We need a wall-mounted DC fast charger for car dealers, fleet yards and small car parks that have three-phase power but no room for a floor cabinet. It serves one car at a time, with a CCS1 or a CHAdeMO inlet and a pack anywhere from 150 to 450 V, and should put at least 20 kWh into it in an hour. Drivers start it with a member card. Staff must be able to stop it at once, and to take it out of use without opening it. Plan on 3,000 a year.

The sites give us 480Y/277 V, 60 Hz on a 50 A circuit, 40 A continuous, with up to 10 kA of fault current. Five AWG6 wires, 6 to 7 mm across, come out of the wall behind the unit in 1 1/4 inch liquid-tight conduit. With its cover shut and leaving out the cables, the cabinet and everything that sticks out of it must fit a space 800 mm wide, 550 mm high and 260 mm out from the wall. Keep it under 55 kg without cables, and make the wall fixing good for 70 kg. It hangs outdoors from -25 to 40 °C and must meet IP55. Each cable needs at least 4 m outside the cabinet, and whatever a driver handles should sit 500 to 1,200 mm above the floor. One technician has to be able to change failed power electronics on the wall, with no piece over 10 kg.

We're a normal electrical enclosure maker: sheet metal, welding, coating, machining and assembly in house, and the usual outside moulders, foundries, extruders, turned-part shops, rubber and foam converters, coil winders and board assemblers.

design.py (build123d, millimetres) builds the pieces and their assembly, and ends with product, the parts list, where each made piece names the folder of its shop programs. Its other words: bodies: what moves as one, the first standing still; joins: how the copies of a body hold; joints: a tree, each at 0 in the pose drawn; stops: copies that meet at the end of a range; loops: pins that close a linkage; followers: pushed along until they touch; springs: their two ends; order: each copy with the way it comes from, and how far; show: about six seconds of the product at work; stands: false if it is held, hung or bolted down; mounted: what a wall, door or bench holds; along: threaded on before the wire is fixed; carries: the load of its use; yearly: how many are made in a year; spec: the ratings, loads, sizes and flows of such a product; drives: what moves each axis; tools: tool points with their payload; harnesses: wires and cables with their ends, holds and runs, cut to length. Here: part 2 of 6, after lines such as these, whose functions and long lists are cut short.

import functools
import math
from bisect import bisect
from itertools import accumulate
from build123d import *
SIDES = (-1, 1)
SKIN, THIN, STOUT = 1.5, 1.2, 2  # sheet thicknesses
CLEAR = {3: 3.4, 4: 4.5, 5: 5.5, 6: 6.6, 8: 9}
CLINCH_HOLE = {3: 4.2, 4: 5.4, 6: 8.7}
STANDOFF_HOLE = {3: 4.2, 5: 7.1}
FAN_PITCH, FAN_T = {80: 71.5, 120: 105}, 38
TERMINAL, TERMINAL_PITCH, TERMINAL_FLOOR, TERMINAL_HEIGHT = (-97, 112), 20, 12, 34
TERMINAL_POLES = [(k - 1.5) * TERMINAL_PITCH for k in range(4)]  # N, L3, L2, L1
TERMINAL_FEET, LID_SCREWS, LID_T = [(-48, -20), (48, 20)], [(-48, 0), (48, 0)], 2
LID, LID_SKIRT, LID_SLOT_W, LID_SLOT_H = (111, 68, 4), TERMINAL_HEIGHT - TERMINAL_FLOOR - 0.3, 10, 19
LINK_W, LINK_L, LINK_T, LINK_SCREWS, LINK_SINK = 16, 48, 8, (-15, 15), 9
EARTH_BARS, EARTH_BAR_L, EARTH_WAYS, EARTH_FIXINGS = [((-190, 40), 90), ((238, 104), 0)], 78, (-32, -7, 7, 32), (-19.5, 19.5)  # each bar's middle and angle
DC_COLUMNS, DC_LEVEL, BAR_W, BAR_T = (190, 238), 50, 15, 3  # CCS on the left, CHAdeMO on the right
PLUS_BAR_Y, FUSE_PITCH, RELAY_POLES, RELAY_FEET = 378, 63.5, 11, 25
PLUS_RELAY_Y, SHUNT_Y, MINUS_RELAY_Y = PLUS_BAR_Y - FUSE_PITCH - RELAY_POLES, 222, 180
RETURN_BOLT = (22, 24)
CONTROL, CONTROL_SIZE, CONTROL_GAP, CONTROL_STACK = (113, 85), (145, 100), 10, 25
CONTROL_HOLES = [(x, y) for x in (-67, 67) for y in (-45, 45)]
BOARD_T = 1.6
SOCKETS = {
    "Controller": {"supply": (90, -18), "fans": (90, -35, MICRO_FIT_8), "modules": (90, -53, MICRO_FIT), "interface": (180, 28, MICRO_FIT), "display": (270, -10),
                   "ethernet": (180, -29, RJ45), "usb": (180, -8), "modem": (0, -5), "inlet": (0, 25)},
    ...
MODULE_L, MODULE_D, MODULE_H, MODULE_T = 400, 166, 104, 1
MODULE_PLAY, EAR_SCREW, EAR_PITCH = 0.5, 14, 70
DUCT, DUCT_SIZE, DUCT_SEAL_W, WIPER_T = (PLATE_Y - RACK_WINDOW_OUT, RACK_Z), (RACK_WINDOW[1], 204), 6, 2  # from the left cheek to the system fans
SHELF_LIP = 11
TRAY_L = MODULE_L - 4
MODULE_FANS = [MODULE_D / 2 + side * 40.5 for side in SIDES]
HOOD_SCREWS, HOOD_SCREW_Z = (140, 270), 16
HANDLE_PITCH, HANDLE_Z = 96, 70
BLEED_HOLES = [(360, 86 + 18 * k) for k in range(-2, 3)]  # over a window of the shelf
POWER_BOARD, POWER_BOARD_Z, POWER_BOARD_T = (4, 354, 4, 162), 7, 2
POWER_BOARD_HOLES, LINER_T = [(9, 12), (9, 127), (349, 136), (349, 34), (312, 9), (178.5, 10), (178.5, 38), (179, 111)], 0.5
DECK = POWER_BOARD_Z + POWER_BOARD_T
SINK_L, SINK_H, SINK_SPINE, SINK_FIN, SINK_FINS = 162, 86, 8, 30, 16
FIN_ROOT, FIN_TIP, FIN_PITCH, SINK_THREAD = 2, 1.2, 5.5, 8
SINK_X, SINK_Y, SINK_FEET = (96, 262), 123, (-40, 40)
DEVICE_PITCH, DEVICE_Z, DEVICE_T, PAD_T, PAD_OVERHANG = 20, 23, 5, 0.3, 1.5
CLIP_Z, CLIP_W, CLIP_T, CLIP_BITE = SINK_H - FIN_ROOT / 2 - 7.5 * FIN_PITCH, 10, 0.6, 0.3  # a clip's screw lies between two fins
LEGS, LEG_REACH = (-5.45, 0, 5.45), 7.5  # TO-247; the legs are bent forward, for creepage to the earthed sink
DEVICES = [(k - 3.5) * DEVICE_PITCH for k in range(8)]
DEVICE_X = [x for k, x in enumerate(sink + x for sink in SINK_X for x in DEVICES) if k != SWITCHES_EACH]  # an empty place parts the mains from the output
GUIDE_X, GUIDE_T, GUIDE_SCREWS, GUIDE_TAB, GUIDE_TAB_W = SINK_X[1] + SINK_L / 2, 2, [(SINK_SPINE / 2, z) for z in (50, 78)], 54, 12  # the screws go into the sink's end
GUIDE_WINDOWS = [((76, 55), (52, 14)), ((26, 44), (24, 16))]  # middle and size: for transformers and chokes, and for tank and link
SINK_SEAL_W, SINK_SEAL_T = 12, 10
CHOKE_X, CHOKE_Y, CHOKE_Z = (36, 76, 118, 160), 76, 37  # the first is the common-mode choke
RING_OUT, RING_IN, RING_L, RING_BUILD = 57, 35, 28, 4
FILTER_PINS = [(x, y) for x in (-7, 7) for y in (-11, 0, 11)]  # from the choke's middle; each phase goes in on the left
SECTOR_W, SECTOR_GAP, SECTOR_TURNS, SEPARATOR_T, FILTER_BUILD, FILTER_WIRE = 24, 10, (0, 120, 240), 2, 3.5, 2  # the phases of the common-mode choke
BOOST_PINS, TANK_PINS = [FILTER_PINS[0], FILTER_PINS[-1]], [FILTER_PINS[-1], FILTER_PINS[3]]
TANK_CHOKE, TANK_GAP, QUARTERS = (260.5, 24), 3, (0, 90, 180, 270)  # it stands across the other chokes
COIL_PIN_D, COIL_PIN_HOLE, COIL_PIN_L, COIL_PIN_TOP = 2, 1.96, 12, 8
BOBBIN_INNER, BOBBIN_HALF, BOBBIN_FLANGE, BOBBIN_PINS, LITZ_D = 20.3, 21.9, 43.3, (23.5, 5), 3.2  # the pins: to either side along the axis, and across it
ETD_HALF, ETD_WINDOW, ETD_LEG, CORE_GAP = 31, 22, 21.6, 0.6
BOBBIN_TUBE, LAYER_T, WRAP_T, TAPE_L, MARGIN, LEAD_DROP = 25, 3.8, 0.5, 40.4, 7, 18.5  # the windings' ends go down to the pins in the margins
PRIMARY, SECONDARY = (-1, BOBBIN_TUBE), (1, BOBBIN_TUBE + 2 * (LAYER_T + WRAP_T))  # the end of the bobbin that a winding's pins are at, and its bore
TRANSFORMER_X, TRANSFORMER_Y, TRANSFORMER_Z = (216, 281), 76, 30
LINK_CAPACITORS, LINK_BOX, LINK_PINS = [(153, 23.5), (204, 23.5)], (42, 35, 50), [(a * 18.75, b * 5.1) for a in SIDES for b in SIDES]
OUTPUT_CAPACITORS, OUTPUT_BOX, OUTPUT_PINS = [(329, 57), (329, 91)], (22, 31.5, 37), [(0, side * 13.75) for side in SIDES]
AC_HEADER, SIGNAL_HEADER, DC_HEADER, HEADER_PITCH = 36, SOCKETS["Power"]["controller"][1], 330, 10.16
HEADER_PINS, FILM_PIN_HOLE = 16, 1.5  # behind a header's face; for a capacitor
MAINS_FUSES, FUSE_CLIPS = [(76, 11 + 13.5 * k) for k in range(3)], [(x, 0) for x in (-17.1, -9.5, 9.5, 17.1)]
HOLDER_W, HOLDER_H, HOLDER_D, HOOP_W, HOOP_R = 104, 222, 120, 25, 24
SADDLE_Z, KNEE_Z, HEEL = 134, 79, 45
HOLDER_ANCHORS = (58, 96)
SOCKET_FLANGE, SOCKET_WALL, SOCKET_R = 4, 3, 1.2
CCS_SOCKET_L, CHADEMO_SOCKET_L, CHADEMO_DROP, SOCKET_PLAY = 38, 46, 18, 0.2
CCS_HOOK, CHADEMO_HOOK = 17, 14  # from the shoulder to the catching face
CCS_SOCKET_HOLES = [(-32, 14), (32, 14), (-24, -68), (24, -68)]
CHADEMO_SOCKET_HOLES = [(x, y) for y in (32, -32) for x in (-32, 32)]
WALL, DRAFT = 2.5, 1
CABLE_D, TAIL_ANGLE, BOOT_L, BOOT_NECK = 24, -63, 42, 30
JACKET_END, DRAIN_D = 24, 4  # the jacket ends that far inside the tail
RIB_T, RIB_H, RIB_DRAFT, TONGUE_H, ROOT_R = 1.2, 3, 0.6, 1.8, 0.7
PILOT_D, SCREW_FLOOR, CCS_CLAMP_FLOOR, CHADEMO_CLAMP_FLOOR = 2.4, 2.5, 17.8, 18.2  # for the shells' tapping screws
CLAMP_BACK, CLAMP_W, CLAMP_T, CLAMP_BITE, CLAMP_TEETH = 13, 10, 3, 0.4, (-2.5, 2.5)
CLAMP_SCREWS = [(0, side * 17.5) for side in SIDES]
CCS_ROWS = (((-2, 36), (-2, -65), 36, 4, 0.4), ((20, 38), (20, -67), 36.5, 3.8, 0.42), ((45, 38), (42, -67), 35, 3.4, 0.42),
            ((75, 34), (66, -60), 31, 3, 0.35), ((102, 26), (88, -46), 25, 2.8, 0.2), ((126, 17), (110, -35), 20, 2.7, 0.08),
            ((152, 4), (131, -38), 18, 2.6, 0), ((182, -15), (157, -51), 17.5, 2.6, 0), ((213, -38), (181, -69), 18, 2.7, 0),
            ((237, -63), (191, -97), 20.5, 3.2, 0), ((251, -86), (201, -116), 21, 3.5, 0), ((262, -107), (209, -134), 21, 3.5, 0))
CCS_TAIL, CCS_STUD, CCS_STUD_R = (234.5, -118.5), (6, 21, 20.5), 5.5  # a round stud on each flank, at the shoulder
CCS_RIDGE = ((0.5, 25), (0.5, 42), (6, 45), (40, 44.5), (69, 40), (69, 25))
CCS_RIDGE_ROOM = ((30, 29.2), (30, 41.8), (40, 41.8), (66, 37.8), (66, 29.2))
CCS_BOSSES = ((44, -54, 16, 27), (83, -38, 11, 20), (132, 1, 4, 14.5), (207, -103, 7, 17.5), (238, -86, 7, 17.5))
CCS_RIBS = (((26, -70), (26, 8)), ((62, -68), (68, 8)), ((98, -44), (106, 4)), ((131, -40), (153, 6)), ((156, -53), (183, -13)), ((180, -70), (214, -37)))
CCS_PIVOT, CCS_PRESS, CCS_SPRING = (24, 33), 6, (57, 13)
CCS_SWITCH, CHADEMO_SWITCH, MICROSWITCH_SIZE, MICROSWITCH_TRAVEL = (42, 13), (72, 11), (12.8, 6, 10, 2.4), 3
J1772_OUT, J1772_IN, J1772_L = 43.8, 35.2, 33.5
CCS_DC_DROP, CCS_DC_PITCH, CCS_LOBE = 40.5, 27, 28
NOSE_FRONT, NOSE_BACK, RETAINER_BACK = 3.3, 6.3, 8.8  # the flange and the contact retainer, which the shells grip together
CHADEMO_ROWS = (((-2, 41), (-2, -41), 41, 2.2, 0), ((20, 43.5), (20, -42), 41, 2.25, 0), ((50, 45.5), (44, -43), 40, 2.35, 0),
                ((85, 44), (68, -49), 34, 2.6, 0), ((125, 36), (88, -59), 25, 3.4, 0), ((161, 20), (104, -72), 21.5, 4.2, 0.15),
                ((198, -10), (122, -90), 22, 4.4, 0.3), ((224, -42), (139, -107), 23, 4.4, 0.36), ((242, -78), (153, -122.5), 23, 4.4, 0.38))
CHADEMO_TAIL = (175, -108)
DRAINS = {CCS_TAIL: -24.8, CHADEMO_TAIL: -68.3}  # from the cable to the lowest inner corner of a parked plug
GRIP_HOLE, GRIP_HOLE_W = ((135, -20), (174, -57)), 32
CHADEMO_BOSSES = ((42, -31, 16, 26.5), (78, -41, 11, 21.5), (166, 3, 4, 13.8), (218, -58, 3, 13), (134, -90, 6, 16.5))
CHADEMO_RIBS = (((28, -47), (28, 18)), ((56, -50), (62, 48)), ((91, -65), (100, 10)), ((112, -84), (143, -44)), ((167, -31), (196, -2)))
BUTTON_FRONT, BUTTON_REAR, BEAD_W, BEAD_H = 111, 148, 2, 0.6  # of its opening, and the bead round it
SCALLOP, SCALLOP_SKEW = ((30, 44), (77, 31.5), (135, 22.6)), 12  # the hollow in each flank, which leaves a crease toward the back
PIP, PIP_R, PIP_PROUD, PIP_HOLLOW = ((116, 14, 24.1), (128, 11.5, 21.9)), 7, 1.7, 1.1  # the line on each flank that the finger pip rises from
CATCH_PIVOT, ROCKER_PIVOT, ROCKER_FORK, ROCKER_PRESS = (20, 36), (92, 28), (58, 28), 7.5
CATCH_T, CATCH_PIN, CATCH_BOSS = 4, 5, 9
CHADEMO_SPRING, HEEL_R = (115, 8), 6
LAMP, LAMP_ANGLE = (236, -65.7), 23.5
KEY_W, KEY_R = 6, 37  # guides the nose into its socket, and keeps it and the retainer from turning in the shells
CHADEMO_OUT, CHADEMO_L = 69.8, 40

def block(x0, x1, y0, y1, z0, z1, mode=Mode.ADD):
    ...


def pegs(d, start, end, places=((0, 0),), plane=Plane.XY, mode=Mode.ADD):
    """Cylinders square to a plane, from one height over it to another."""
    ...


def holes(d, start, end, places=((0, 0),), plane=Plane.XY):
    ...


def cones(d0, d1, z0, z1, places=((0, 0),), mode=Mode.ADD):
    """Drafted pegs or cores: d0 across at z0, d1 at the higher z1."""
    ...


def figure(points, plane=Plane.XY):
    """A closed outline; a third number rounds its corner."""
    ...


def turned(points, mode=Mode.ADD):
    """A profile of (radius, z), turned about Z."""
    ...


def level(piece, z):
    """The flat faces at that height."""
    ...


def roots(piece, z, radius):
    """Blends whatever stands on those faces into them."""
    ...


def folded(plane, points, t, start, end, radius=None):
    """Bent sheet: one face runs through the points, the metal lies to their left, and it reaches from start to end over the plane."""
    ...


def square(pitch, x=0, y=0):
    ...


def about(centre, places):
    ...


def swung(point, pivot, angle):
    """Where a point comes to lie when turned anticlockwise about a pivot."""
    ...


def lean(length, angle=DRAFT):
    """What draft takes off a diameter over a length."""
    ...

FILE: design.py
def make_module_wiper():
    """Shuts the gap between a module's outlet and the cheek, above and behind; its ear and the shelf's lip shut the other two sides."""
    back, top, foot = MODULE_D - DUCT_SEAL_W, MODULE_H - 4, SHELF_LIP + 0.5
    with BuildPart() as wiper:
        extrude(figure([(5, top - DUCT_SEAL_W), (back, top - DUCT_SEAL_W, 2), (back, foot), (MODULE_D, foot), (MODULE_D, top, 2), (5, top)]), WIPER_T)
    return wiper.part


def peg_holes(board, x0, x1, y0, y1):
    for facing, place, (inset, d, offsets) in (socket for socket in SOCKETS[board].values() if len(socket) == 3):
        middle = {0: (x1 - inset, place), 90: (place, y1 - inset), 180: (x0 + inset, place), 270: (place, y0 + inset)}[facing]
        holes(d, 0, POWER_BOARD_T, [swung((middle[0], middle[1] + offset), middle, facing) for offset in offsets])


def control_board(name):
    wide, high = CONTROL_SIZE
    with BuildPart() as board:
        with BuildSketch():
            RectangleRounded(wide, high, 3)
        extrude(amount=BOARD_T)
        holes(3.2, 0, BOARD_T, CONTROL_HOLES)
        peg_holes(name, -wide / 2, wide / 2, -high / 2, high / 2)
    return board.part


def make_interface_board():
    """Coil drivers, pilot, power-line modem, CAN, shunt amplifier and earth-fault detector."""
    return control_board("Interface")


def make_controller_board():
    """System controller, data ports and the fuses of the 24 V."""
    return control_board("Controller")


def make_terminal_base():
    """Four ways between barriers, on a hollow plinth whose ribs part the screws of the links."""
    under, centres, barrier = TERMINAL_FLOOR - 3, [(x, 0) for x in TERMINAL_POLES], TERMINAL_PITCH - LINK_W - 2 * ROOT_R
    with BuildPart() as base:
        with BuildSketch():
            RectangleRounded(108, 56, 3)
        extrude(amount=TERMINAL_FLOOR, taper=DRAFT)
        with BuildSketch():
            with Locations(*centres):
                RectangleRounded(TERMINAL_PITCH - 1.6, 51, 1.5)
            with GridLocations(92.4, 0, 2, 1):
                RectangleRounded(10.8, 51, 1.5)
        extrude(amount=under, taper=DRAFT, mode=Mode.SUBTRACT)
        fillet(level(base, under).edges(), ROOT_R)
        with BuildSketch(Plane.XY.offset(TERMINAL_FLOOR)):
            with GridLocations(TERMINAL_PITCH, 0, 3, 1):
                RectangleRounded(barrier, 54, 1)
            with GridLocations(4 * TERMINAL_PITCH, 37, 2, 2):
                RectangleRounded(barrier, 17, 1)
        extrude(amount=TERMINAL_HEIGHT - TERMINAL_FLOOR, taper=DRAFT)
        cones(7, 7 + lean(under), 1, under, centres)
        roots(base, under, ROOT_R)
        cones(8.4, 8.4 + lean(under), 0, under, TERMINAL_FEET)
        cones(8.4, 7.6, TERMINAL_FLOOR, TERMINAL_HEIGHT, LID_SCREWS)
        roots(base, TERMINAL_FLOOR, ROOT_R)
        holes(2.8, 3, TERMINAL_FLOOR, centres)
        holes(2.8, TERMINAL_HEIGHT - 9, TERMINAL_HEIGHT, LID_SCREWS)
        cones(4.6, 3.8, under, TERMINAL_HEIGHT - 11, LID_SCREWS, Mode.SUBTRACT)
        cones(CLEAR[4] + lean(TERMINAL_FLOOR), CLEAR[4], 0, TERMINAL_FLOOR, TERMINAL_FEET, Mode.SUBTRACT)
    return base.part


def lug_bar(length, ways, fixings):
    """Takes a ring lug M6 at each way; its own screws sit sunk between them."""
    with BuildPart() as bar:
        Box(LINK_W, length, LINK_T, align=(Align.CENTER, Align.CENTER, Align.MIN))
        holes(6, 0, LINK_T, [(0, y) for y in ways])
        holes(CLEAR[4], 0, LINK_T, [(0, y) for y in fixings])
        holes(LINK_SINK, LINK_T / 2, LINK_T, [(0, y) for y in fixings])
    return bar.part


def make_terminal_link():
    return lug_bar(LINK_L, LINK_SCREWS, [0])


def make_earth_bar():
    return lug_bar(EARTH_BAR_L, EARTH_WAYS, EARTH_FIXINGS)


def lid_slots():
    half, top = LID_SLOT_W / 2, LID_SLOT_H - LID_SKIRT
    mouth = half + lean(LID_SLOT_H) / 2
    with BuildPart() as slots:
        for x in TERMINAL_POLES:
            extrude(figure([(x - mouth, -LID_SKIRT), (x + mouth, -LID_SKIRT), (x + half, top, 2), (x - half, top, 2)], Plane.XZ), LID[1], both=True)
    return slots.part


def make_terminal_lid():
    """Its skirt comes down to the plinth all round. The lugs' sleeves leave by slots that a finger of 12 cannot enter; z = 0 lies on the barriers."""
    wide, long, radius = LID
    with BuildPart() as lid:
        with BuildSketch(Plane.XY.offset(-LID_SKIRT)):
            RectangleRounded(*LID)
        extrude(amount=LID_SKIRT + LID_T, taper=DRAFT)
        fillet(level(lid, LID_T).edges(), LID_T)
        with BuildSketch(Plane.XY.offset(-LID_SKIRT)):
            RectangleRounded(wide - 2 * LID_T, long - 2 * LID_T, radius - LID_T)
        extrude(amount=LID_SKIRT, taper=DRAFT, mode=Mode.SUBTRACT)
        fillet(level(lid, 0).edges(), ROOT_R)
        add(lid_slots(), mode=Mode.SUBTRACT)
        holes(4, 0, LID_T, LID_SCREWS)
    return lid.part


def straight_bar(pitch, far_hole):
    with BuildPart() as bar:
        with BuildSketch():
            with Locations((pitch / 2, 0)):
                RectangleRounded(pitch + BAR_W + 1, BAR_W, 3)
        extrude(amount=BAR_T)
        holes(CLEAR[6], 0, BAR_T)
        holes(far_hole, 0, BAR_T, [(pitch, 0)])
    return bar.part


def make_plus_bar():
    """The sense fuse stands in its middle."""
    pitch = DC_COLUMNS[1] - DC_COLUMNS[0]
    with BuildPart() as bar:
        add(straight_bar(pitch, CLEAR[6]))
        holes(CLINCH_HOLE[6], 0, BAR_T, [(pitch / 2, 0)])
    return bar.part


def make_return_bar():
    return straight_bar(math.hypot(*RETURN_BOLT), CLINCH_HOLE[6])


def make_minus_bar():
    """From the shunt's right post to the upper poles of both minus relays."""
    across, up, h = DC_COLUMNS[1] - DC_COLUMNS[0], SHUNT_Y - MINUS_RELAY_Y - RELAY_POLES, BAR_W / 2
    with BuildPart() as bar:
        extrude(figure([(-h, -h, 3), (across + h, -h, 3), (across + h, up + h, 3), (across - h, up + h, 3), (across - h, h, 3), (-h, h, 3)]), BAR_T)
        holes(CLEAR[6], 0, BAR_T, [(0, 0), (across, 0), (across, up)])
    return bar.part


# ======== Power module

def make_module_tray():
    """Floor, outlet grille and fan wall, with four tabs for the hood. Holes under the fans blow cold air into the bay below."""
    t, edge = MODULE_T, MODULE_T + 0.2
    with BuildPart() as tray:
        folded(Plane.XZ, [(0, MODULE_H - 2 * t), (0, 0), (TRAY_L, 0), (TRAY_L, MODULE_H - 2 * t)], t, edge - MODULE_D, -edge)
        for x in HOOD_SCREWS:
            for y in (0, MODULE_D - 4):
                block(x - 11.5, x + 11.5, y, y + 4, 0, t, Mode.SUBTRACT)
            folded(Plane.YZ, [(t, HOOD_SCREW_Z + 6), (t, 0), (MODULE_D - t, 0), (MODULE_D - t, HOOD_SCREW_Z + 6)], t, x - 10, x + 10)
        holes(CLINCH_HOLE[3], -MODULE_D, 0, [(x, HOOD_SCREW_Z) for x in HOOD_SCREWS], Plane.XZ)
        holes(STANDOFF_HOLE[3], 0, t, POWER_BOARD_HOLES)
        holes(8, 0, t, BLEED_HOLES)
        holes(76, TRAY_L - t, TRAY_L, [(y, MODULE_H / 2) for y in MODULE_FANS], Plane.YZ)
        holes(CLEAR[4], TRAY_L - t, TRAY_L, [p for y in MODULE_FANS for p in square(FAN_PITCH[80], y, MODULE_H / 2)], Plane.YZ)
        with BuildSketch(Plane.YZ):
            with Locations((MODULE_D / 2, MODULE_H / 2 + 1)):
                with GridLocations(9, 43, 17, 2):
                    SlotOverall(40, 6.5, rotation=90)
        extrude(amount=t, mode=Mode.SUBTRACT)
    return tray.part


def make_module_hood():
    """Front, top and back; the front runs on into two ears and is notched for the three headers."""
    t, ear = MODULE_T, EAR_SCREW + 7
    with BuildPart() as hood:
        folded(Plane.YZ, [(MODULE_D, t), (MODULE_D, MODULE_H), (0, MODULE_H), (0, t)], t, 0, MODULE_L)
        with BuildSketch(Plane.XZ):
            with Locations((MODULE_L / 2, MODULE_H / 2)):
                RectangleRounded(MODULE_L + 2 * ear, EAR_PITCH + 18, 3)
        extrude(amount=-t)
        for x, wide, high in ((AC_HEADER, 45, 24), (SIGNAL_HEADER, 18, 12), (DC_HEADER, 25, 24)):
            block(x - wide / 2, x + wide / 2, 0, t, 0, DECK + high, Mode.SUBTRACT)
        holes(CLEAR[3], -MODULE_D, 0, [(x, HOOD_SCREW_Z) for x in HOOD_SCREWS], Plane.XZ)
        holes(CLEAR[4], -t, 0, ear_screws() + [(MODULE_L / 2 + side * HANDLE_PITCH / 2, HANDLE_Z) for side in SIDES], Plane.XZ)
    return hood.part


def ear_screws():
    return [(x, (MODULE_H + side * EAR_PITCH) / 2) for x in (-EAR_SCREW, MODULE_L + EAR_SCREW) for side in SIDES]


def make_power_board():
    """Three-phase boost rectifier, full-bridge resonant converter, output rectifier and blocking diode."""
    x0, x1, y0, y1 = POWER_BOARD
    with BuildPart() as board:
        extrude(figure([(x0, y0, 2), (x1, y0, 2), (x1, y1, 2), (x0, y1, 2)]), POWER_BOARD_T)
        holes(3.2, 0, POWER_BOARD_T, POWER_BOARD_HOLES + sink_screws())
        holes(COIL_PIN_D + 0.3, 0, POWER_BOARD_T, coil_pins())
        holes(2.2, 0, POWER_BOARD_T, [(x + pole, y0 + HEADER_PINS) for x, count in ((AC_HEADER, 4), (DC_HEADER, 2)) for pole in header_ways(count)])
        holes(2, 0, POWER_BOARD_T, [p for fuse in MAINS_FUSES for p in about(fuse, FUSE_CLIPS)])
        holes(FILM_PIN_HOLE, 0, POWER_BOARD_T, [p for places, pins in ((LINK_CAPACITORS, LINK_PINS), (OUTPUT_CAPACITORS, OUTPUT_PINS)) for at in places for p in about(at, pins)])
        holes(1.6, 0, POWER_BOARD_T, [(x + leg, SINK_Y - LEG_REACH) for x in DEVICE_X for leg in LEGS])
        with BuildSketch():
            with Locations((GUIDE_X + GUIDE_T / 2, GUIDE_TAB)):
                SlotCenterToCenter(GUIDE_TAB_W, GUIDE_T + 0.4, rotation=90)
        extrude(amount=POWER_BOARD_T, mode=Mode.SUBTRACT)
        peg_holes("Power", *POWER_BOARD)
    return board.part


def make_tray_liner():
    """Insulates the tray from the power board's underside."""
    x0, x1, y0, y1 = POWER_BOARD
    with BuildPart() as liner:
        extrude(figure([(x0 - 1, y0, 2), (x1 + 1, y0, 2), (x1 + 1, y1, 2), (x0 - 1, y1, 2)]), LINER_T)
        holes(STANDOFF_HOLE[3] + 0.3, 0, LINER_T, POWER_BOARD_HOLES)
    return liner.part


def make_sink_liner():
    """Lies between the power board and the spines of both sinks."""
    with BuildPart() as liner:
        with BuildSketch():
            with Locations((sum(SINK_X) / 2, SINK_Y + SINK_SPINE / 2)):
                RectangleRounded(SINK_X[1] - SINK_X[0] + SINK_L + 4, SINK_SPINE + 10, 2)
        extrude(amount=LINER_T)
        holes(CLEAR[3], 0, LINER_T, sink_screws())
    return liner.part


def tank_pins():
    return [(-y, x) for x, y in TANK_PINS]


def coil_pins():
    """Of the filter choke, the three boost chokes, the tank choke and the two transformers."""
    transformer = [(a * BOBBIN_PINS[0], b * BOBBIN_PINS[1]) for a in SIDES for b in SIDES]
    coils = [((CHOKE_X[0], CHOKE_Y), FILTER_PINS), *[((x, CHOKE_Y), BOOST_PINS) for x in CHOKE_X[1:]], (TANK_CHOKE, tank_pins()),
             *[((x, TRANSFORMER_Y), transformer) for x in TRANSFORMER_X]]
    return [p for middle, pins in coils for p in about(middle, pins)]


def sink_screws():
    return [(x + foot, SINK_Y + SINK_SPINE / 2) for x in SINK_X for foot in SINK_FEET]


def sink_outline():
    """The spine and its tapered fins, with round roots and tips."""
    points, tip = [(0, 0, 0.5), (0, SINK_H, 0.5)], SINK_SPINE + SINK_FIN
    for z in (SINK_H - FIN_ROOT / 2 - k * FIN_PITCH for k in range(SINK_FINS)):
        points += [(SINK_SPINE, z + FIN_ROOT / 2, 1.2), (tip, z + FIN_TIP / 2, 0.5), (tip, z - FIN_TIP / 2, 0.5), (SINK_SPINE, z - FIN_ROOT / 2, 1.2)]
    return [*points[:2], points[2][:2], *points[3:-1], (*points[-1][:2], 0.5), (SINK_SPINE, 0, 0.5)]


def make_heat_sink():
    """An extrusion along the airflow; y = 0 is the face for eight TO-247 packages."""
    with BuildPart() as sink:
        extrude(figure(sink_outline(), Plane.YZ), SINK_L / 2, both=True)
        holes(3, -SINK_SPINE - 1, 0, [(x, CLIP_Z) for x in DEVICES], Plane.XZ)
        holes(3, 0, SINK_THREAD, [(x, SINK_SPINE / 2) for x in SINK_FEET])
        holes(2.5, 0, SINK_THREAD + 1.5, [(x, SINK_SPINE / 2) for x in SINK_FEET])
        for d, deep in ((3, SINK_THREAD), (2.5, SINK_THREAD + 1.5)):
            holes(d, SINK_L / 2 - deep, SINK_L / 2, GUIDE_SCREWS, Plane.YZ)
    return sink.part


def make_air_guide():
    """A bulkhead behind the fans. It leaves them the sinks' fins, and two windows that blow on the magnetics."""
    front, low, top, tab = MODULE_T + 0.5, DECK + LINER_T, MODULE_H - MODULE_T - 0.5, (GUIDE_TAB - GUIDE_TAB_W / 2, GUIDE_TAB + GUIDE_TAB_W / 2)
    face, root, step = SINK_Y - PAD_T - 0.5, SINK_Y + SINK_SPINE, low + CLIP_Z - 5
    outline = [(front, low), (tab[0], low), (tab[0], POWER_BOARD_Z - 1, 1), (tab[1], POWER_BOARD_Z - 1, 1), (tab[1], low), (face, low), (face, step), (root, step),
               (root, low + SINK_H), (MODULE_D - front, low + SINK_H), (MODULE_D - front, top, 2), (front, top, 2)]
    with BuildPart() as guide:
        extrude(figure(outline), GUIDE_T)
        with BuildSketch():
            for middle, size in GUIDE_WINDOWS:
                with Locations(middle):
                    RectangleRounded(*size, 3)
        extrude(amount=GUIDE_T, mode=Mode.SUBTRACT)
        holes(CLEAR[3], 0, GUIDE_T, about((SINK_Y, low), GUIDE_SCREWS))
    return guide.part


def make_sink_seal():
    """Between the top fins of both sinks and the hood; it keeps the air among the fins as far as the outlet."""
    with BuildPart() as seal:
        block(SINK_X[0] - SINK_L / 2, GUIDE_X, -SINK_SEAL_W, 0, 0, SINK_SEAL_T)
    return seal.part


def make_thermal_pad():
    """Unpierced, and 7 of creepage round each package's live tab."""
    with BuildPart() as pad:
        with BuildSketch():
            with Locations((0, -3.5)):
                RectangleRounded(SINK_L + 2 * PAD_OVERHANG, 35, 1)
        extrude(amount=PAD_T)
    return pad.part


def make_boost_core():
    with BuildPart() as core:
        turned([(RING_IN / 2, -RING_L / 2), (RING_OUT / 2, -RING_L / 2), (RING_OUT / 2, RING_L / 2), (RING_IN / 2, RING_L / 2)])
        chamfer(core.edges().filter_by(GeomType.CIRCLE), 1)
    return core.part


def make_filter_core():
    """The common-mode choke's ferrite ring, of the boost core's size."""
    return make_boost_core()


def ring_winding(build, pins):
    inner, outer, end = RING_IN / 2 - build, RING_OUT / 2 + RING_BUILD, RING_L / 2 + build
    with BuildPart() as winding:
        turned([(inner, -end, build), (outer, -end, build), (outer, end, build), (inner, end, build)])
        add(make_boost_core(), mode=Mode.SUBTRACT)
        holes(COIL_PIN_D + 0.1, CHOKE_Z - COIL_PIN_TOP - 5, outer, [p[::-1] for p in pins], Plane.XZ)  # where the ends are soldered to the pins
    return winding.part


def make_boost_winding():
    """44 turns of 2.0 enamelled wire, 16 A."""
    return ring_winding(RING_BUILD, BOOST_PINS)


def filter_sector(turn):
    """A coil wound closely on part of the ring; unturned it lies at the top."""
    half, apex = SECTOR_W / 2, SECTOR_GAP / 2 / math.sin(math.radians(60))
    shoulder = apex + half * math.tan(math.radians(30))
    with BuildPart() as sector:
        add(ring_winding(FILTER_BUILD, FILTER_PINS))
        wedge = [(0, apex), (half, shoulder), (half, RING_OUT), (-half, RING_OUT), (-half, shoulder)]
        extrude(figure([swung(p, (0, 0), turn) for p in wedge]), RING_L, both=True, mode=Mode.INTERSECT)
    return sector.part


def filter_lead(pin, *points):
    """A winding's end, led by these points and wrapped round its pin."""
    (z, x), top = pin, CHOKE_Z - COIL_PIN_TOP
    with BuildPart() as lead:
        with BuildLine() as path:
            FilletPolyline(*points, (x, -top - 1.5, z), radius=FILTER_WIRE)
        with BuildSketch(Plane(path.line @ 0, z_dir=path.line % 0)):
            Circle(FILTER_WIRE / 2)
        sweep()
        pegs(COIL_PIN_D + 1.5, top, top + 3, [(x, z)], Plane.XZ)
        holes(COIL_PIN_D + 0.1, top, top + 3, [(x, z)], Plane.XZ)
    return lead.part


def make_filter_winding():
    """10 turns of 2.0 enamelled wire for the first or the third phase, which ends on the two nearest pins."""
    way_down = [swung((0, RING_OUT / 2 + FILTER_WIRE), (0, 0), SECTOR_TURNS[1] + angle) for angle in (18, 29)]
    with BuildPart() as winding:
        add(filter_sector(SECTOR_TURNS[1]))
        for pin in FILTER_PINS[::3]:
            add(filter_lead(pin, *[(x, y, pin[0]) for x, y in way_down]))
    return winding.part


def make_filter_top_winding():
    """The second phase's 10 turns. Its ends go down both faces, midway between the other two coils, to the middle pins."""
    face = (RING_L + FILTER_BUILD) / 2
    with BuildPart() as winding:
        add(filter_sector(SECTOR_TURNS[0]))
        for side, pin in zip(SIDES, FILTER_PINS[1::3]):
            add(filter_lead(pin, (0, RING_IN / 2 + FILTER_WIRE, side * face), (0, COIL_PIN_TOP - CHOKE_Z - 1.5, side * face)))
    return winding.part


def make_phase_separator():
    """Three walls across the common-mode choke's eye; their heads keep the sectors apart on the core."""
    wall, head, reach = SEPARATOR_T / 2, SECTOR_GAP / 2 - 0.1, RING_IN / 2 - 0.6
    arm = [(-wall, SEPARATOR_T - reach), (-head, SEPARATOR_T - reach), (-head, -reach), (head, -reach), (head, SEPARATOR_T - reach), (wall, SEPARATOR_T - reach),
           (wall, -wall * math.tan(math.radians(30)))]
    with BuildPart() as separator:
        extrude(figure([swung(p, (0, 0), turn) for turn in SECTOR_TURNS for p in arm]), RING_L / 2, taper=RIB_DRAFT)
        fillet(separator.edges().filter_by_position(Axis.Z, 1, RING_L / 2 - 1), ROOT_R)
        mirror(about=Plane.XY)
    return separator.part


def make_tank_core():
    """A quarter of a ferrite ring of the boost core's size."""
    with BuildPart() as core:
        add(make_boost_core())
        block(TANK_GAP / 2, RING_OUT, TANK_GAP / 2, RING_OUT, -RING_L, RING_L, Mode.INTERSECT)
    return core.part


def make_gap_spacer():
    """Glued between two quarters of the tank choke's ring."""
    with BuildPart() as spacer:
        block(RING_IN / 2 + 0.5, RING_OUT / 2 - 0.5, -TANK_GAP / 2, TANK_GAP / 2, 1 - RING_L / 2, RING_L / 2 - 1)
    return spacer.part


def make_tank_winding():
    """16 turns of triple-insulated litz, 23 A: 15.5 uH, and 18 with the transformers' leakage."""
    return ring_winding(RING_BUILD - 0.5, TANK_PINS)


def make_choke_foot():
    """A frame in which a wound ring stands on edge."""
    with BuildPart() as foot:
        with BuildSketch():
            RectangleRounded(28, 44, 3)
        extrude(amount=14, taper=DRAFT)
        with BuildSketch(Plane.XY.offset(2)):
            RectangleRounded(23, 39, 1)
        extrude(amount=12, taper=-DRAFT, mode=Mode.SUBTRACT)
        cones(5, 4.8, 2, 4.2, FILTER_PINS)
        fillet(level(foot, 2).edges(), ROOT_R)
        holes(RING_OUT + 2 * RING_BUILD, -14, 14, [(0, CHOKE_Z)], Plane.YZ)
        holes(COIL_PIN_HOLE, 0, 4.2, FILTER_PINS)
    return foot.part


def make_transformer_core():
    """Half of an ETD59 (IEC 62317-6); z = 0 is the ground face. The gap in the middle leg sets 80 uH of magnetising inductance."""
    with BuildPart() as core:
        block(-29.9, 29.9, -10.825, 10.825, 0, ETD_HALF)
        holes(44.7, 0, ETD_WINDOW)
        pegs(ETD_LEG, CORE_GAP / 2, ETD_WINDOW)
    return core.part


def winding_space(reach):
    """Between the bobbin's flanges, from the axis to one side; it opens by the draft."""
    wide = BOBBIN_INNER + lean(abs(reach), RIB_DRAFT) / 2
    return figure([(0, -BOBBIN_INNER), (reach, -wide), (reach, wide), (0, BOBBIN_INNER)], Plane.YZ)


def make_transformer_bobbin():
    """For an ETD59. Each flange runs on into a foot with two pin blocks, and holes that let a winding's ends out 9.5 below the core."""
    (along, across), rim, inner = BOBBIN_PINS, BOBBIN_FLANGE / 2, BOBBIN_INNER
    sole, instep, ankle = -TRANSFORMER_Z, BOBBIN_HALF - inner - TRANSFORMER_Z, 4 - TRANSFORMER_Z
    foot = [(13, sole), (13, instep), (across + 2.2, instep, 0.5), (across + 2.2, ankle, 0.5), (across - 2.2, ankle, 0.5), (across - 2.2, instep, 0.5)]
    with BuildPart() as bobbin:
        with BuildSketch(Plane.XY.offset(inner)):
            Polygon((-14, sole), (14, sole), (16, 0), (-16, 0), align=None)
        extrude(amount=BOBBIN_HALF - inner)
        pegs(BOBBIN_FLANGE, inner, BOBBIN_HALF)
        for side in SIDES:
            extrude(winding_space(side * (TRANSFORMER_Z + 1)), rim + 1, both=True, mode=Mode.SUBTRACT)
        pegs(BOBBIN_TUBE, 0, BOBBIN_HALF)
        extrude(figure([*foot, *[(-x, *rest) for x, *rest in foot[::-1]]], Plane.XY.offset(BOBBIN_HALF)), along + 2.2 - BOBBIN_HALF, taper=DRAFT)
        holes(LITZ_D + 0.8, inner, BOBBIN_HALF, [(side * across, COIL_PIN_TOP + sole) for side in SIDES])
        holes(COIL_PIN_HOLE, -ankle - 1, TRANSFORMER_Z, [(side * across, along) for side in SIDES], Plane.XZ)
        cones(22.4, 22.9, 0, BOBBIN_HALF, mode=Mode.SUBTRACT)
        mirror(about=Plane.XY)
    return bobbin.part


def sleeve(inside, outside, length):
    with BuildPart() as layer:
        pegs(outside, -length / 2, length / 2)
        holes(inside, -length / 2, length / 2)
    return layer.part


def litz_winding(side, bore):
    """One layer of rectangular litz between the margins. Its triple insulation is reinforced for 1000 V, and is stripped only at the pins."""
    (along, across), pin_top = BOBBIN_PINS, TRANSFORMER_Z - COIL_PIN_TOP
    start = math.sqrt(((bore + LAYER_T) / 2) ** 2 - across ** 2)
    with BuildPart() as winding:
        add(sleeve(bore, bore + 2 * LAYER_T, TAPE_L - 2 * MARGIN))
        for x in (-across, across):
            pegs(LITZ_D, 0, side * (LEAD_DROP + LITZ_D / 2), [(x, -start)])
            pegs(LITZ_D - 0.2, start, pin_top, [(x, side * LEAD_DROP)], Plane.XZ)
            pegs(LITZ_D, side * (LEAD_DROP - LITZ_D / 2), side * (along + 2), [(x, -pin_top)])
            pegs(2.9, pin_top, pin_top + 3.5, [(x, side * along)], Plane.XZ)
            holes(COIL_PIN_D + 0.1, pin_top, pin_top + 3.5, [(x, side * along)], Plane.XZ)
    return winding.part


def taping(bore, *ends):
    """Margins at both sides of a winding and tape over its whole width; at these ends of the bobbin they give way to leads."""
    outside, gap = bore + 2 * LAYER_T, BOBBIN_PINS[1] + LITZ_D / 2 + 0.2
    with BuildPart() as tape:
        add(sleeve(bore, outside, TAPE_L))
        holes(outside, MARGIN - TAPE_L / 2, TAPE_L / 2 - MARGIN)
        block(-gap, gap, -outside, 0, 0, ends[0] * TAPE_L, Mode.SUBTRACT)
        add(sleeve(outside, outside + 2 * WRAP_T, TAPE_L))
        for side in ends:
            block(-gap, gap, -outside, 0, side * (LEAD_DROP - LITZ_D / 2 - 0.1), side * TAPE_L, Mode.SUBTRACT)
    return tape.part

def make_primary_winding():
    """10 turns, 400 V. A module's two primaries lie in series."""
    return litz_winding(*PRIMARY)


def make_winding_barrier():
    """Between primary and secondary: 14 of creepage round its edges."""
    return taping(PRIMARY[1], PRIMARY[0])


def make_secondary_winding():
    """12 turns over the primary, wound the same way, 500 V; the two secondaries lie in parallel."""
    return litz_winding(*SECONDARY)


def make_winding_wrap():
    """Over the secondary, against the core's outer legs."""
    return taping(SECONDARY[1], SECONDARY[0], PRIMARY[0])


# ======== Holders

def make_holder_frame():
    """One strip: two cheeks joined by the hoop that keeps the cable on."""
    half, hoop = HOLDER_W / 2, HOOP_W - HOLDER_D
    with BuildPart() as frame:
        folded(Plane.XZ, [(half, 0), (half, HOLDER_H), (-half, HOLDER_H), (-half, 0)], STOUT, 0, HOLDER_D, HOOP_R)
        outline = [(0, 0), (0, SADDLE_Z), (hoop, SADDLE_Z, 15), (hoop, HOLDER_H), (-HOLDER_D, HOLDER_H), (-HOLDER_D, KNEE_Z, 30), (-HEEL, 0, 8)]
        extrude(figure(outline, Plane.YZ), half, both=True, mode=Mode.INTERSECT)
    return frame.part


def make_holder_back():
    """Wall leg, saddle and sloping lip, welded between the cheeks."""
    half = HOLDER_W / 2 - STOUT
    with BuildPart() as back:
        folded(Plane.YZ, [(0, 26), (0, SADDLE_Z), (-90, SADDLE_Z), (-104, 116)], STOUT, -half, half)
        holes(CLEAR[8], 0, STOUT, [(0, z) for z in HOLDER_ANCHORS], Plane.XZ)
    return back.part


def socket_taps():
    return CCS_SOCKET_HOLES + about((0, -CHADEMO_DROP), CHADEMO_SOCKET_HOLES[2:])


def make_socket_plate():
    """Takes either dummy socket; the anchors are reached through its slot."""
    half = HOLDER_W / 2 - STOUT
    with BuildPart() as plate:
        block(-half, half, -86, 36, -STOUT, 0)
        with BuildSketch():
            with Locations((0, -19)):
                SlotOverall(90, 28, rotation=90)
        extrude(amount=-STOUT, mode=Mode.SUBTRACT)
        holes(4, -STOUT, 0, socket_taps())
    return plate.part


def ccs_outline(grow, z, neck=30, radius=2):
    """The round J1772 shell and the DC lobe below it, larger all round by grow."""
    with BuildSketch(Plane.XY.offset(z)) as outline:
        Circle(J1772_OUT / 2 + grow)
        with Locations((0, -CCS_DC_DROP)):
            SlotCenterToCenter(CCS_DC_PITCH, CCS_LOBE + 2 * grow)
            Rectangle(neck + 2 * grow, CCS_DC_DROP, align=(Align.CENTER, Align.MIN))
        fillet([corner for corner in outline.vertices() if math.isclose(abs(corner.X), neck / 2 + grow)], radius)
    return outline.sketch


def make_ccs_socket():
    """A dummy inlet; the plug's hook rides up three ribs and drops behind the ledge that they brace."""
    top, ledge, tube = CCS_SOCKET_L - SOCKET_PLAY, CCS_SOCKET_L - CCS_HOOK, J1772_OUT / 2 + SOCKET_WALL
    with BuildPart() as catch:
        extrude(figure([(tube - 1, 0), (tube + 0.9, 0), (tube + 1.2, ledge), (29.5, ledge), (29.4, ledge + 2.5), (tube - 1, ledge + 14)], Plane.YZ), 7, both=True)
        teeth = [p for x in (2.4, -2.4) for p in ((x + 1.5, top), (x + 1.2, ledge + 2.5), (x - 1.2, ledge + 2.5), (x - 1.5, top))]
        extrude(figure([(-6.4, 0), (6.4, 0), (5.7, top), *teeth, (-5.7, top)], Plane.XZ), -32, mode=Mode.INTERSECT)
    with BuildPart() as socket:
        extrude(figure([(-39, 31, 6), (-39, -74, 12), (39, -74, 12), (39, 31, 6)]), SOCKET_FLANGE, taper=DRAFT)
        loft([ccs_outline(SOCKET_WALL + 0.7, SOCKET_FLANGE), ccs_outline(SOCKET_WALL + 0.2, top)], ruled=True)
        roots(socket, SOCKET_FLANGE, SOCKET_R)
        extrude(figure([(7, 32), (7, tube + 0.85), (-7, tube + 0.85), (-7, 32)]), SOCKET_FLANGE + SOCKET_R, taper=-DRAFT, mode=Mode.SUBTRACT)
        add(catch.part)
        loft([ccs_outline(0.4, SOCKET_WALL, radius=4), ccs_outline(0.8, top, radius=4)], ruled=True, mode=Mode.SUBTRACT)
        fillet(level(socket, SOCKET_WALL).edges(), SOCKET_R)
        holes(CLEAR[4], 0, SOCKET_FLANGE, CCS_SOCKET_HOLES)
    return socket.part


def catch_window():
    bridge = CHADEMO_SOCKET_L - CHADEMO_HOOK
    with BuildPart() as window:
        extrude(figure([(-6, 0), (6, 0), (5.4, bridge, SOCKET_R), (-5.4, bridge, SOCKET_R)], Plane.XZ.offset(-33)), -8)
    return window.part


def make_chademo_socket():
    """A dummy inlet; a groove guides the plug's key, and its catch springs up behind the bridge at the mouth."""
    top, bore = CHADEMO_SOCKET_L - SOCKET_PLAY, CHADEMO_OUT + 0.6

    def keyway(grow):
        half, low = KEY_W / 2 + grow, -KEY_R - grow
        return figure([(-half, -30), (-half, low, grow), (half, low, grow), (half, -30)], Plane.XY.offset(top))

    with BuildPart() as socket:
        with BuildSketch():
            RectangleRounded(80, 86, 6)
        extrude(amount=SOCKET_FLANGE, taper=DRAFT)
        cones(bore + 2 * SOCKET_WALL + 0.4, bore + 2 * SOCKET_WALL - 0.5, SOCKET_FLANGE, top)
        extrude(keyway(SOCKET_WALL), SOCKET_FLANGE - top, taper=-RIB_DRAFT)
        cones(bore - 0.8, bore, SOCKET_WALL, top, mode=Mode.SUBTRACT)
        roots(socket, SOCKET_FLANGE, SOCKET_R)
        fillet(level(socket, SOCKET_WALL).edges(), SOCKET_R)
        extrude(keyway(0.6), SOCKET_WALL + 2 - top, taper=RIB_DRAFT, mode=Mode.SUBTRACT)
        add(catch_window(), mode=Mode.SUBTRACT)
        holes(CLEAR[4], 0, SOCKET_FLANGE, CHADEMO_SOCKET_HOLES)
    return socket.part


# ======== Plugs

def plug_section(back, belly, half, full, narrow, base):
    """Half an outline that stands on the line from belly to back, z = base, and leans in from the parting by the draft."""
    back, belly = Vector(*back, base), Vector(*belly, base)
    chord, slope = back - belly, math.tan(math.radians(1.5 * DRAFT))
    fine = []
    for k in range(401):
        turn = k * math.pi / 400
        rise = abs(math.sin(turn)) ** (2 / full) if 0 < k < 400 else 0
        along = 0.5 - (0.5 - slope * half * rise / chord.length) * math.copysign(abs(math.cos(turn)) ** (2 / full), math.cos(turn))
        fine.append(belly + chord * along + Vector(0, 0, (half * (1 - narrow * along ** 2) - base) * rise))
    run = [0, *accumulate((b - a).length for a, b in zip(fine, fine[1:]))]
    spots = [(bisect(run, s := run[-1] * k / 16) - 1, s) for k in range(1, 16)]
    points = [belly, *(fine[i] + (fine[i + 1] - fine[i]) * ((s - run[i]) / (run[i + 1] - run[i])) for i, s in spots), back]
    ways = [(chord.normalized() * slope + Vector(0, 0, way)).normalized() * (run[-1] / 16) for way in (1, -1)]
    return Wire([Edge.make_spline(points, ways, parameters=list(range(17)), scale=False), Edge.make_line(back, belly)])


def smooth(rows):
    """The rows with one more between each two, on curves that never overshoot them."""
    flat = [(*r[0], *r[1], *r[2:]) for r in rows]
    rates = [[v - u for u, v in zip(a, b)] for a, b in zip(flat, flat[1:])]
    slopes = [rates[0], *([2 * p * q / (p + q) if p * q > 0 else 0 for p, q in zip(a, b)] for a, b in zip(rates, rates[1:])), rates[-1]]
    between = [[(u + v) / 2 + (p - q) / 8 for u, v, p, q in zip(a, b, s, t)] for a, b, s, t in zip(flat, flat[1:], slopes, slopes[1:])]
    return [r for pair in zip(flat, between) for r in pair] + [flat[-1]]


def tail_plane(tail):
    """At the middle of the cable's outlet, z along the cable."""
    return Plane((*tail, 0), x_dir=(0, 0, 1), z_dir=Vector(1, 0).rotate(Axis.Z, TAIL_ANGLE))


def scallop(wall):
    arc = about((0, -wall), SCALLOP)
    with BuildPart() as hollow:
        with BuildSketch(Plane.XZ.rotated((0, 0, -SCALLOP_SKEW))):
            with BuildLine():
                ThreePointArc(*arc)
                Polyline(arc[-1], (arc[-1][0], 50), (arc[0][0], 50), arc[0])
            make_face()
        extrude(amount=80, both=True)
    return hollow.part


@functools.cache
def plug_half(rows, tail, wall=0.0):
    """The solid half of a plug's body above the parting; with wall, the room inside it, which reaches 1 below."""
    rows, wires = smooth(rows), []
    for k, r in enumerate(rows):
        before, after = rows[max(k - 1, 0)], rows[min(k + 1, len(rows) - 1)]
        across, ends = (Vector(*r[0:2]) - Vector(*r[2:4])).normalized(), []
        for i, way in ((0, -1), (2, 1)):
            along = (Vector(*after[i:i + 2]) - Vector(*before[i:i + 2])).normalized()
            ends.append(tuple(Vector(*r[i:i + 2]) + across * (way * wall / along.cross(across).length))[:2])
        wires.append(plug_section(*ends, r[4] - wall, r[5], r[6] * r[4] / (r[4] - wall), -bool(wall)))
    half, tilt, end = Solid.make_loft(wires), Vector(0, 0, -math.tan(math.radians(DRAFT))), tail_plane(tail)
    half = half.split(Plane((wall, 0, 0), z_dir=Vector(1, 0, 0) + tilt))
    if rows == CHADEMO_ROWS:
        half = (half - scallop(wall)).solid()
    return half.split(Plane(end.origin - end.z_dir * wall, z_dir=tilt - end.z_dir))


def rib_blades(lines, thick):
    """Drafted blades along these lines, from the parting up past the flank."""
    for a, b in lines:
        half = (Vector(*b) - Vector(*a)).normalized().rotate(Axis.Z, 90) * (thick / 2)
        extrude(figure([tuple(Vector(*p) + half * side)[:2] for p, side in ((a, -1), (b, -1), (b, 1), (a, 1))]), 45, taper=-RIB_DRAFT)


def plug_frame(rows, tail, pivots, stops, shelves, ribs):
    """Ribs along the wall; and pivot bosses, stop posts, shelves and the bulkhead behind the retainer, which stand up into it."""
    with BuildPart() as frame:
        rib_blades(ribs, RIB_T)
        add(plug_half(rows, tail, WALL + RIB_H), mode=Mode.SUBTRACT)
        cones(6.4, 6.4 + lean(39, RIB_DRAFT), 6.3, 45, pivots)
        cones(3, 3 + lean(45, RIB_DRAFT), 0, 45, stops)
        rib_blades([((RETAINER_BACK + 1.2, -70), (RETAINER_BACK + 1.2, 45)), *[((x0, y - 0.8), (x1, y - 0.8)) for x0, x1, y in shelves]], 1.6)
        add(plug_half(rows, tail, WALL / 2), mode=Mode.INTERSECT)
    return frame.part


def tail_openings(tail, mode=Mode.SUBTRACT):
    """For the boot, and a drain."""
    pegs(BOOT_NECK, -4, 0.1, plane=tail_plane(tail), mode=mode)
    pegs(DRAIN_D, -4, 0.1, [(0, DRAINS[tail])], tail_plane(tail), mode)


def stop_post(point, pivot, angle):
    """The middle of the post that a lever's level underside meets at that point, once turned clockwise by the angle."""
    return swung((point[0], point[1] - 1.5), pivot, -angle)


def ccs_ridge(wall=0):
    """The hump over the latch; with wall, the room in it behind the pivot."""
    with BuildPart() as ridge:
        extrude(figure(CCS_RIDGE_ROOM if wall else CCS_RIDGE), 10 - wall, taper=2 * DRAFT)
        fillet(ridge.edges().group_by(Axis.Z)[-1], ROOT_R if wall else 2)
    return ridge.part


def ccs_openings():
    """The latch's channel, and the nose's way through front wall and bulkhead."""
    channel = [(-1, 30), (-1, 39.5), (6, 42), (40, 42), (66, 38), (112, 38), (112, 18), (80, 29), (12, 29), (12, 30)]
    low, high, reach = -CCS_DC_DROP - CCS_LOBE / 2, CCS_LOBE / 2 - CCS_DC_DROP, (CCS_DC_PITCH + CCS_LOBE) / 2 + 0.4
    lobe = [(low - 0.7, 0), (0, 0), (0, 6.4), (high + 0.6, 6.4), (high + 0.3, reach, 14), (low - 0.3, reach, 14)]
    with BuildPart() as openings:
        extrude(figure(channel), 6.4, taper=DRAFT)
        add(ccs_ridge(WALL))
        extrude(figure(lobe, Plane.YZ.offset(-1)), RETAINER_BACK + 5)
        pegs(J1772_OUT + 0.8, -1, RETAINER_BACK + 4, plane=Plane.YZ)
    return openings.part


@functools.cache
def ccs_shell():
    rows, tail = CCS_ROWS, CCS_TAIL
    with BuildPart() as shell:
        add(plug_half(rows, tail))
        add(ccs_ridge())
        with Locations(CCS_STUD):
            Sphere(CCS_STUD_R)
        add(plug_half(rows, tail, WALL), mode=Mode.SUBTRACT)
        add(plug_frame(rows, tail, [CCS_PIVOT], [stop_post((70, 27), CCS_PIVOT, CCS_PRESS)], [(34, 63, CCS_SPRING[1])], CCS_RIBS))
        add(ccs_openings(), mode=Mode.SUBTRACT)
        tail_openings(tail)
        holes(3, 0, 10.2, [CCS_PIVOT])
    return shell.part


def grip_hole(grow):
    """The opening for the fingers, which flares toward the flank."""
    (x0, y0), (x1, y1) = GRIP_HOLE
    with BuildPart() as hole:
        for z, flare in ((0, 0), (7, 1), (14, 5), (21, 13), (28, 25)):
            with BuildSketch(Plane.XY.offset(z)):
                SlotCenterPoint(((x0 + x1) / 2, (y0 + y1) / 2), (x1, y1), GRIP_HOLE_W + flare + 2 * grow)
        loft()
    return hole.part


def lamp_plane():
    return Plane((*LAMP, 0), x_dir=(0, 0, 1), z_dir=Vector(1, 0).rotate(Axis.Z, LAMP_ANGLE))


def rating_flat(wall=0.0):
    """The raised flat for the rating plate; with wall, the room under it."""
    with BuildPart() as flat:
        extrude(figure([(7 + wall, 30), (9 + wall, 44.5 - wall), (36 - wall, 46 - wall), (38 - wall, 30)]), 19 - wall, taper=2 * DRAFT)
    return flat.part


def finger_pip(radius, sunk):
    """A capsule that lies that far below the flank."""
    first, last = (Vector(x, y, z - sunk) for x, y, z in PIP)
    axis = Plane((first + last) / 2, x_dir=last - first, z_dir=Vector(0, 0, 1).cross(last - first))
    with BuildPart() as pip:
        with BuildSketch(axis):
            SlotCenterToCenter((last - first).length, 2 * radius)
            split(bisect_by=Plane.XZ, keep=Keep.BOTTOM)
        revolve(axis=Axis(first, last - first))
    return pip.part


def button_opening(grow=0):
    front, rear, half = BUTTON_FRONT - grow, BUTTON_REAR + grow, 11 + grow
    extrude(figure([(front, 0), (front + 0.2, half, 2.5 + grow), (rear - 0.2, half, 2.5 + grow), (rear, 0)], Plane.XZ.offset(-45)), 32)


def chademo_openings():
    """For button, nose and lamp."""
    with BuildPart() as openings:
        button_opening()
        pegs(CHADEMO_OUT + 0.4, -1, RETAINER_BACK + 4, plane=Plane.YZ)
        block(-1, RETAINER_BACK + 4, -KEY_R - 0.4, -30, 0, KEY_W / 2 + 0.1)  # takes the keys of nose and retainer
        pegs(6, -5, 0, plane=lamp_plane())
        pegs(9.4, -0.5, 0.3, plane=lamp_plane())
    return openings.part


@functools.cache
def chademo_shell():
    rows, tail = CHADEMO_ROWS, CHADEMO_TAIL
    with BuildPart() as lining:
        add(grip_hole(WALL))
        add(plug_half(rows, tail, WALL / 2), mode=Mode.INTERSECT)
    with BuildPart() as bearing:  # a rib takes the catch's pull on to the bulkhead
        rib_blades([((RETAINER_BACK + 1.2, CATCH_PIVOT[1] + 0.5), (CATCH_PIVOT[0], CATCH_PIVOT[1] + 0.5))], 1.6)
        cones(CATCH_BOSS, CATCH_BOSS + lean(45, RIB_DRAFT), 0, 45, [CATCH_PIVOT])
        split(bisect_by=Plane.XY.offset(CATCH_T / 2 + 0.2))
        add(plug_half(rows, tail, WALL / 2) + rating_flat(WALL / 2), mode=Mode.INTERSECT)
    with BuildPart() as bead:
        button_opening(BEAD_W)
        add(plug_half(rows, tail, -BEAD_H), mode=Mode.INTERSECT)
    shelves = [(x - 6, x + 6, y) for x, y in (CHADEMO_SPRING, CHADEMO_SWITCH)]
    stops = [stop_post((60, 22), ROCKER_PIVOT, 0), stop_post((126, 22), ROCKER_PIVOT, ROCKER_PRESS)]
    with BuildPart() as shell:
        add(plug_half(rows, tail))
        add(rating_flat())
        add(bead.part)
        add(finger_pip(PIP_R, PIP_R - PIP_PROUD))
        add(plug_half(rows, tail, WALL), mode=Mode.SUBTRACT)
        add(rating_flat(WALL), mode=Mode.SUBTRACT)
        add(finger_pip(PIP_R - WALL, PIP_R - PIP_HOLLOW), mode=Mode.SUBTRACT)
        add(lining.part)
        add(plug_frame(rows, tail, [ROCKER_PIVOT], stops, shelves, CHADEMO_RIBS))
        add(bearing.part)
        add(grip_hole(0), mode=Mode.SUBTRACT)
        add(chademo_openings(), mode=Mode.SUBTRACT)
        tail_openings(tail)
        for pivot, d, deep in ((CATCH_PIVOT, CATCH_PIN, 17.5), (ROCKER_PIVOT, 3, 23.8)):
            holes(d, 0, 10.2, [pivot])
            cones(d - 0.1, d - 0.45, 10.2, deep, [pivot], Mode.SUBTRACT)
    return shell.part


def seam_band(rows, tail, play):
    """On the parting, the inner half of the wall and the ends of the ribs."""
    outer, inner = (plug_half(rows, tail, wall).faces().sort_by(Axis.Z)[0] for wall in (WALL / 2 + play, WALL + RIB_H + 0.5))
    return Pos(0, 0, 1) * (outer - inner)


def screw_wells(bosses):
    """Down these the screws reach their seats."""
    with BuildPart() as wells:
        for x, y, beyond, _ in bosses:
            cones(5.9, 5.9 + lean(52, RIB_DRAFT), SCREW_FLOOR - beyond, SCREW_FLOOR - beyond + 52, [(x, y)])
            pegs(3.2, -beyond, SCREW_FLOOR - beyond, [(x, y)])
    return wells.part


def left_shell(half, rows, tail, bosses):
    """The half with the rebate; the screws' heads sit in its tubes, which reach across the parting."""
    with BuildPart() as tubes:
        for x, y, beyond, _ in bosses:
            cones(8.6 + lean(beyond, RIB_DRAFT), 8.6 + lean(beyond + 45, RIB_DRAFT), 0, 45, [(x, y)])
        add(plug_half(rows, tail, WALL / 2), mode=Mode.INTERSECT)
        for x, y, beyond, _ in bosses:
            cones(8.6, 8.6 + lean(beyond, RIB_DRAFT), -beyond, 0, [(x, y)])
    with BuildPart() as shell:
        add(half)
        extrude(seam_band(rows, tail, 0), TONGUE_H + 0.2, dir=(0, 0, 1), mode=Mode.SUBTRACT)
        add(tubes.part)
        add(screw_wells(bosses), mode=Mode.SUBTRACT)
    return shell.part


def clamp_place(tail):
    """On the parting, x along the cable."""
    return Pos(*tail) * Rot(0, 0, TAIL_ANGLE) * Pos(-CLAMP_BACK, 0)


def right_shell(half, rows, tail, bosses, clamp_floor):
    """The half with the tongue, the stubs that the screws cut into and the cable clamp's saddle."""
    def at_clamp(places):
        return [tuple((clamp_place(tail) * Pos(*p)).position)[:2] for p in places]

    parting = Sketch(half.faces().filter_by(Plane.XY).group_by(Axis.Z)[0])
    with BuildPart() as stubs:
        rib_blades([at_clamp(about((x, 0), CLAMP_SCREWS)) for x in CLAMP_TEETH], 1.6)
        holes(CABLE_D - 2 * CLAMP_BITE, -2 * CLAMP_BACK, 0, plane=tail_plane(tail))
        cones(6.4, 6.4 + lean(45, RIB_DRAFT), 0, 45, at_clamp(CLAMP_SCREWS))
        for x, y, beyond, _ in bosses:
            cones(6.4, 6.4 + lean(30, RIB_DRAFT), beyond, beyond + 30, [(x, y)])
        add(plug_half(rows, tail, WALL / 2), mode=Mode.INTERSECT)
    with BuildPart() as shell:
        add(half)
        extrude((parting & seam_band(rows, tail, 0.1)).faces(), TONGUE_H, dir=(0, 0, -1))
        add(stubs.part)
        for x, y, beyond, floor in [*bosses, *[(*place, 0, clamp_floor) for place in at_clamp(CLAMP_SCREWS)]]:
            cones(PILOT_D, PILOT_D - lean(floor - beyond, RIB_DRAFT), beyond, floor, [(x, y)], Mode.SUBTRACT)
        holes(3.2, 0, CLAMP_T, at_clamp(CLAMP_SCREWS))
        mirror(about=Plane.XY, mode=Mode.REPLACE)
    return shell.part


def make_ccs_left_shell():
    return left_shell(ccs_shell(), CCS_ROWS, CCS_TAIL, CCS_BOSSES)


def make_ccs_right_shell():
    return right_shell(ccs_shell(), CCS_ROWS, CCS_TAIL, CCS_BOSSES, CCS_CLAMP_FLOOR)


def make_chademo_left_shell():
    return left_shell(chademo_shell(), CHADEMO_ROWS, CHADEMO_TAIL, CHADEMO_BOSSES)
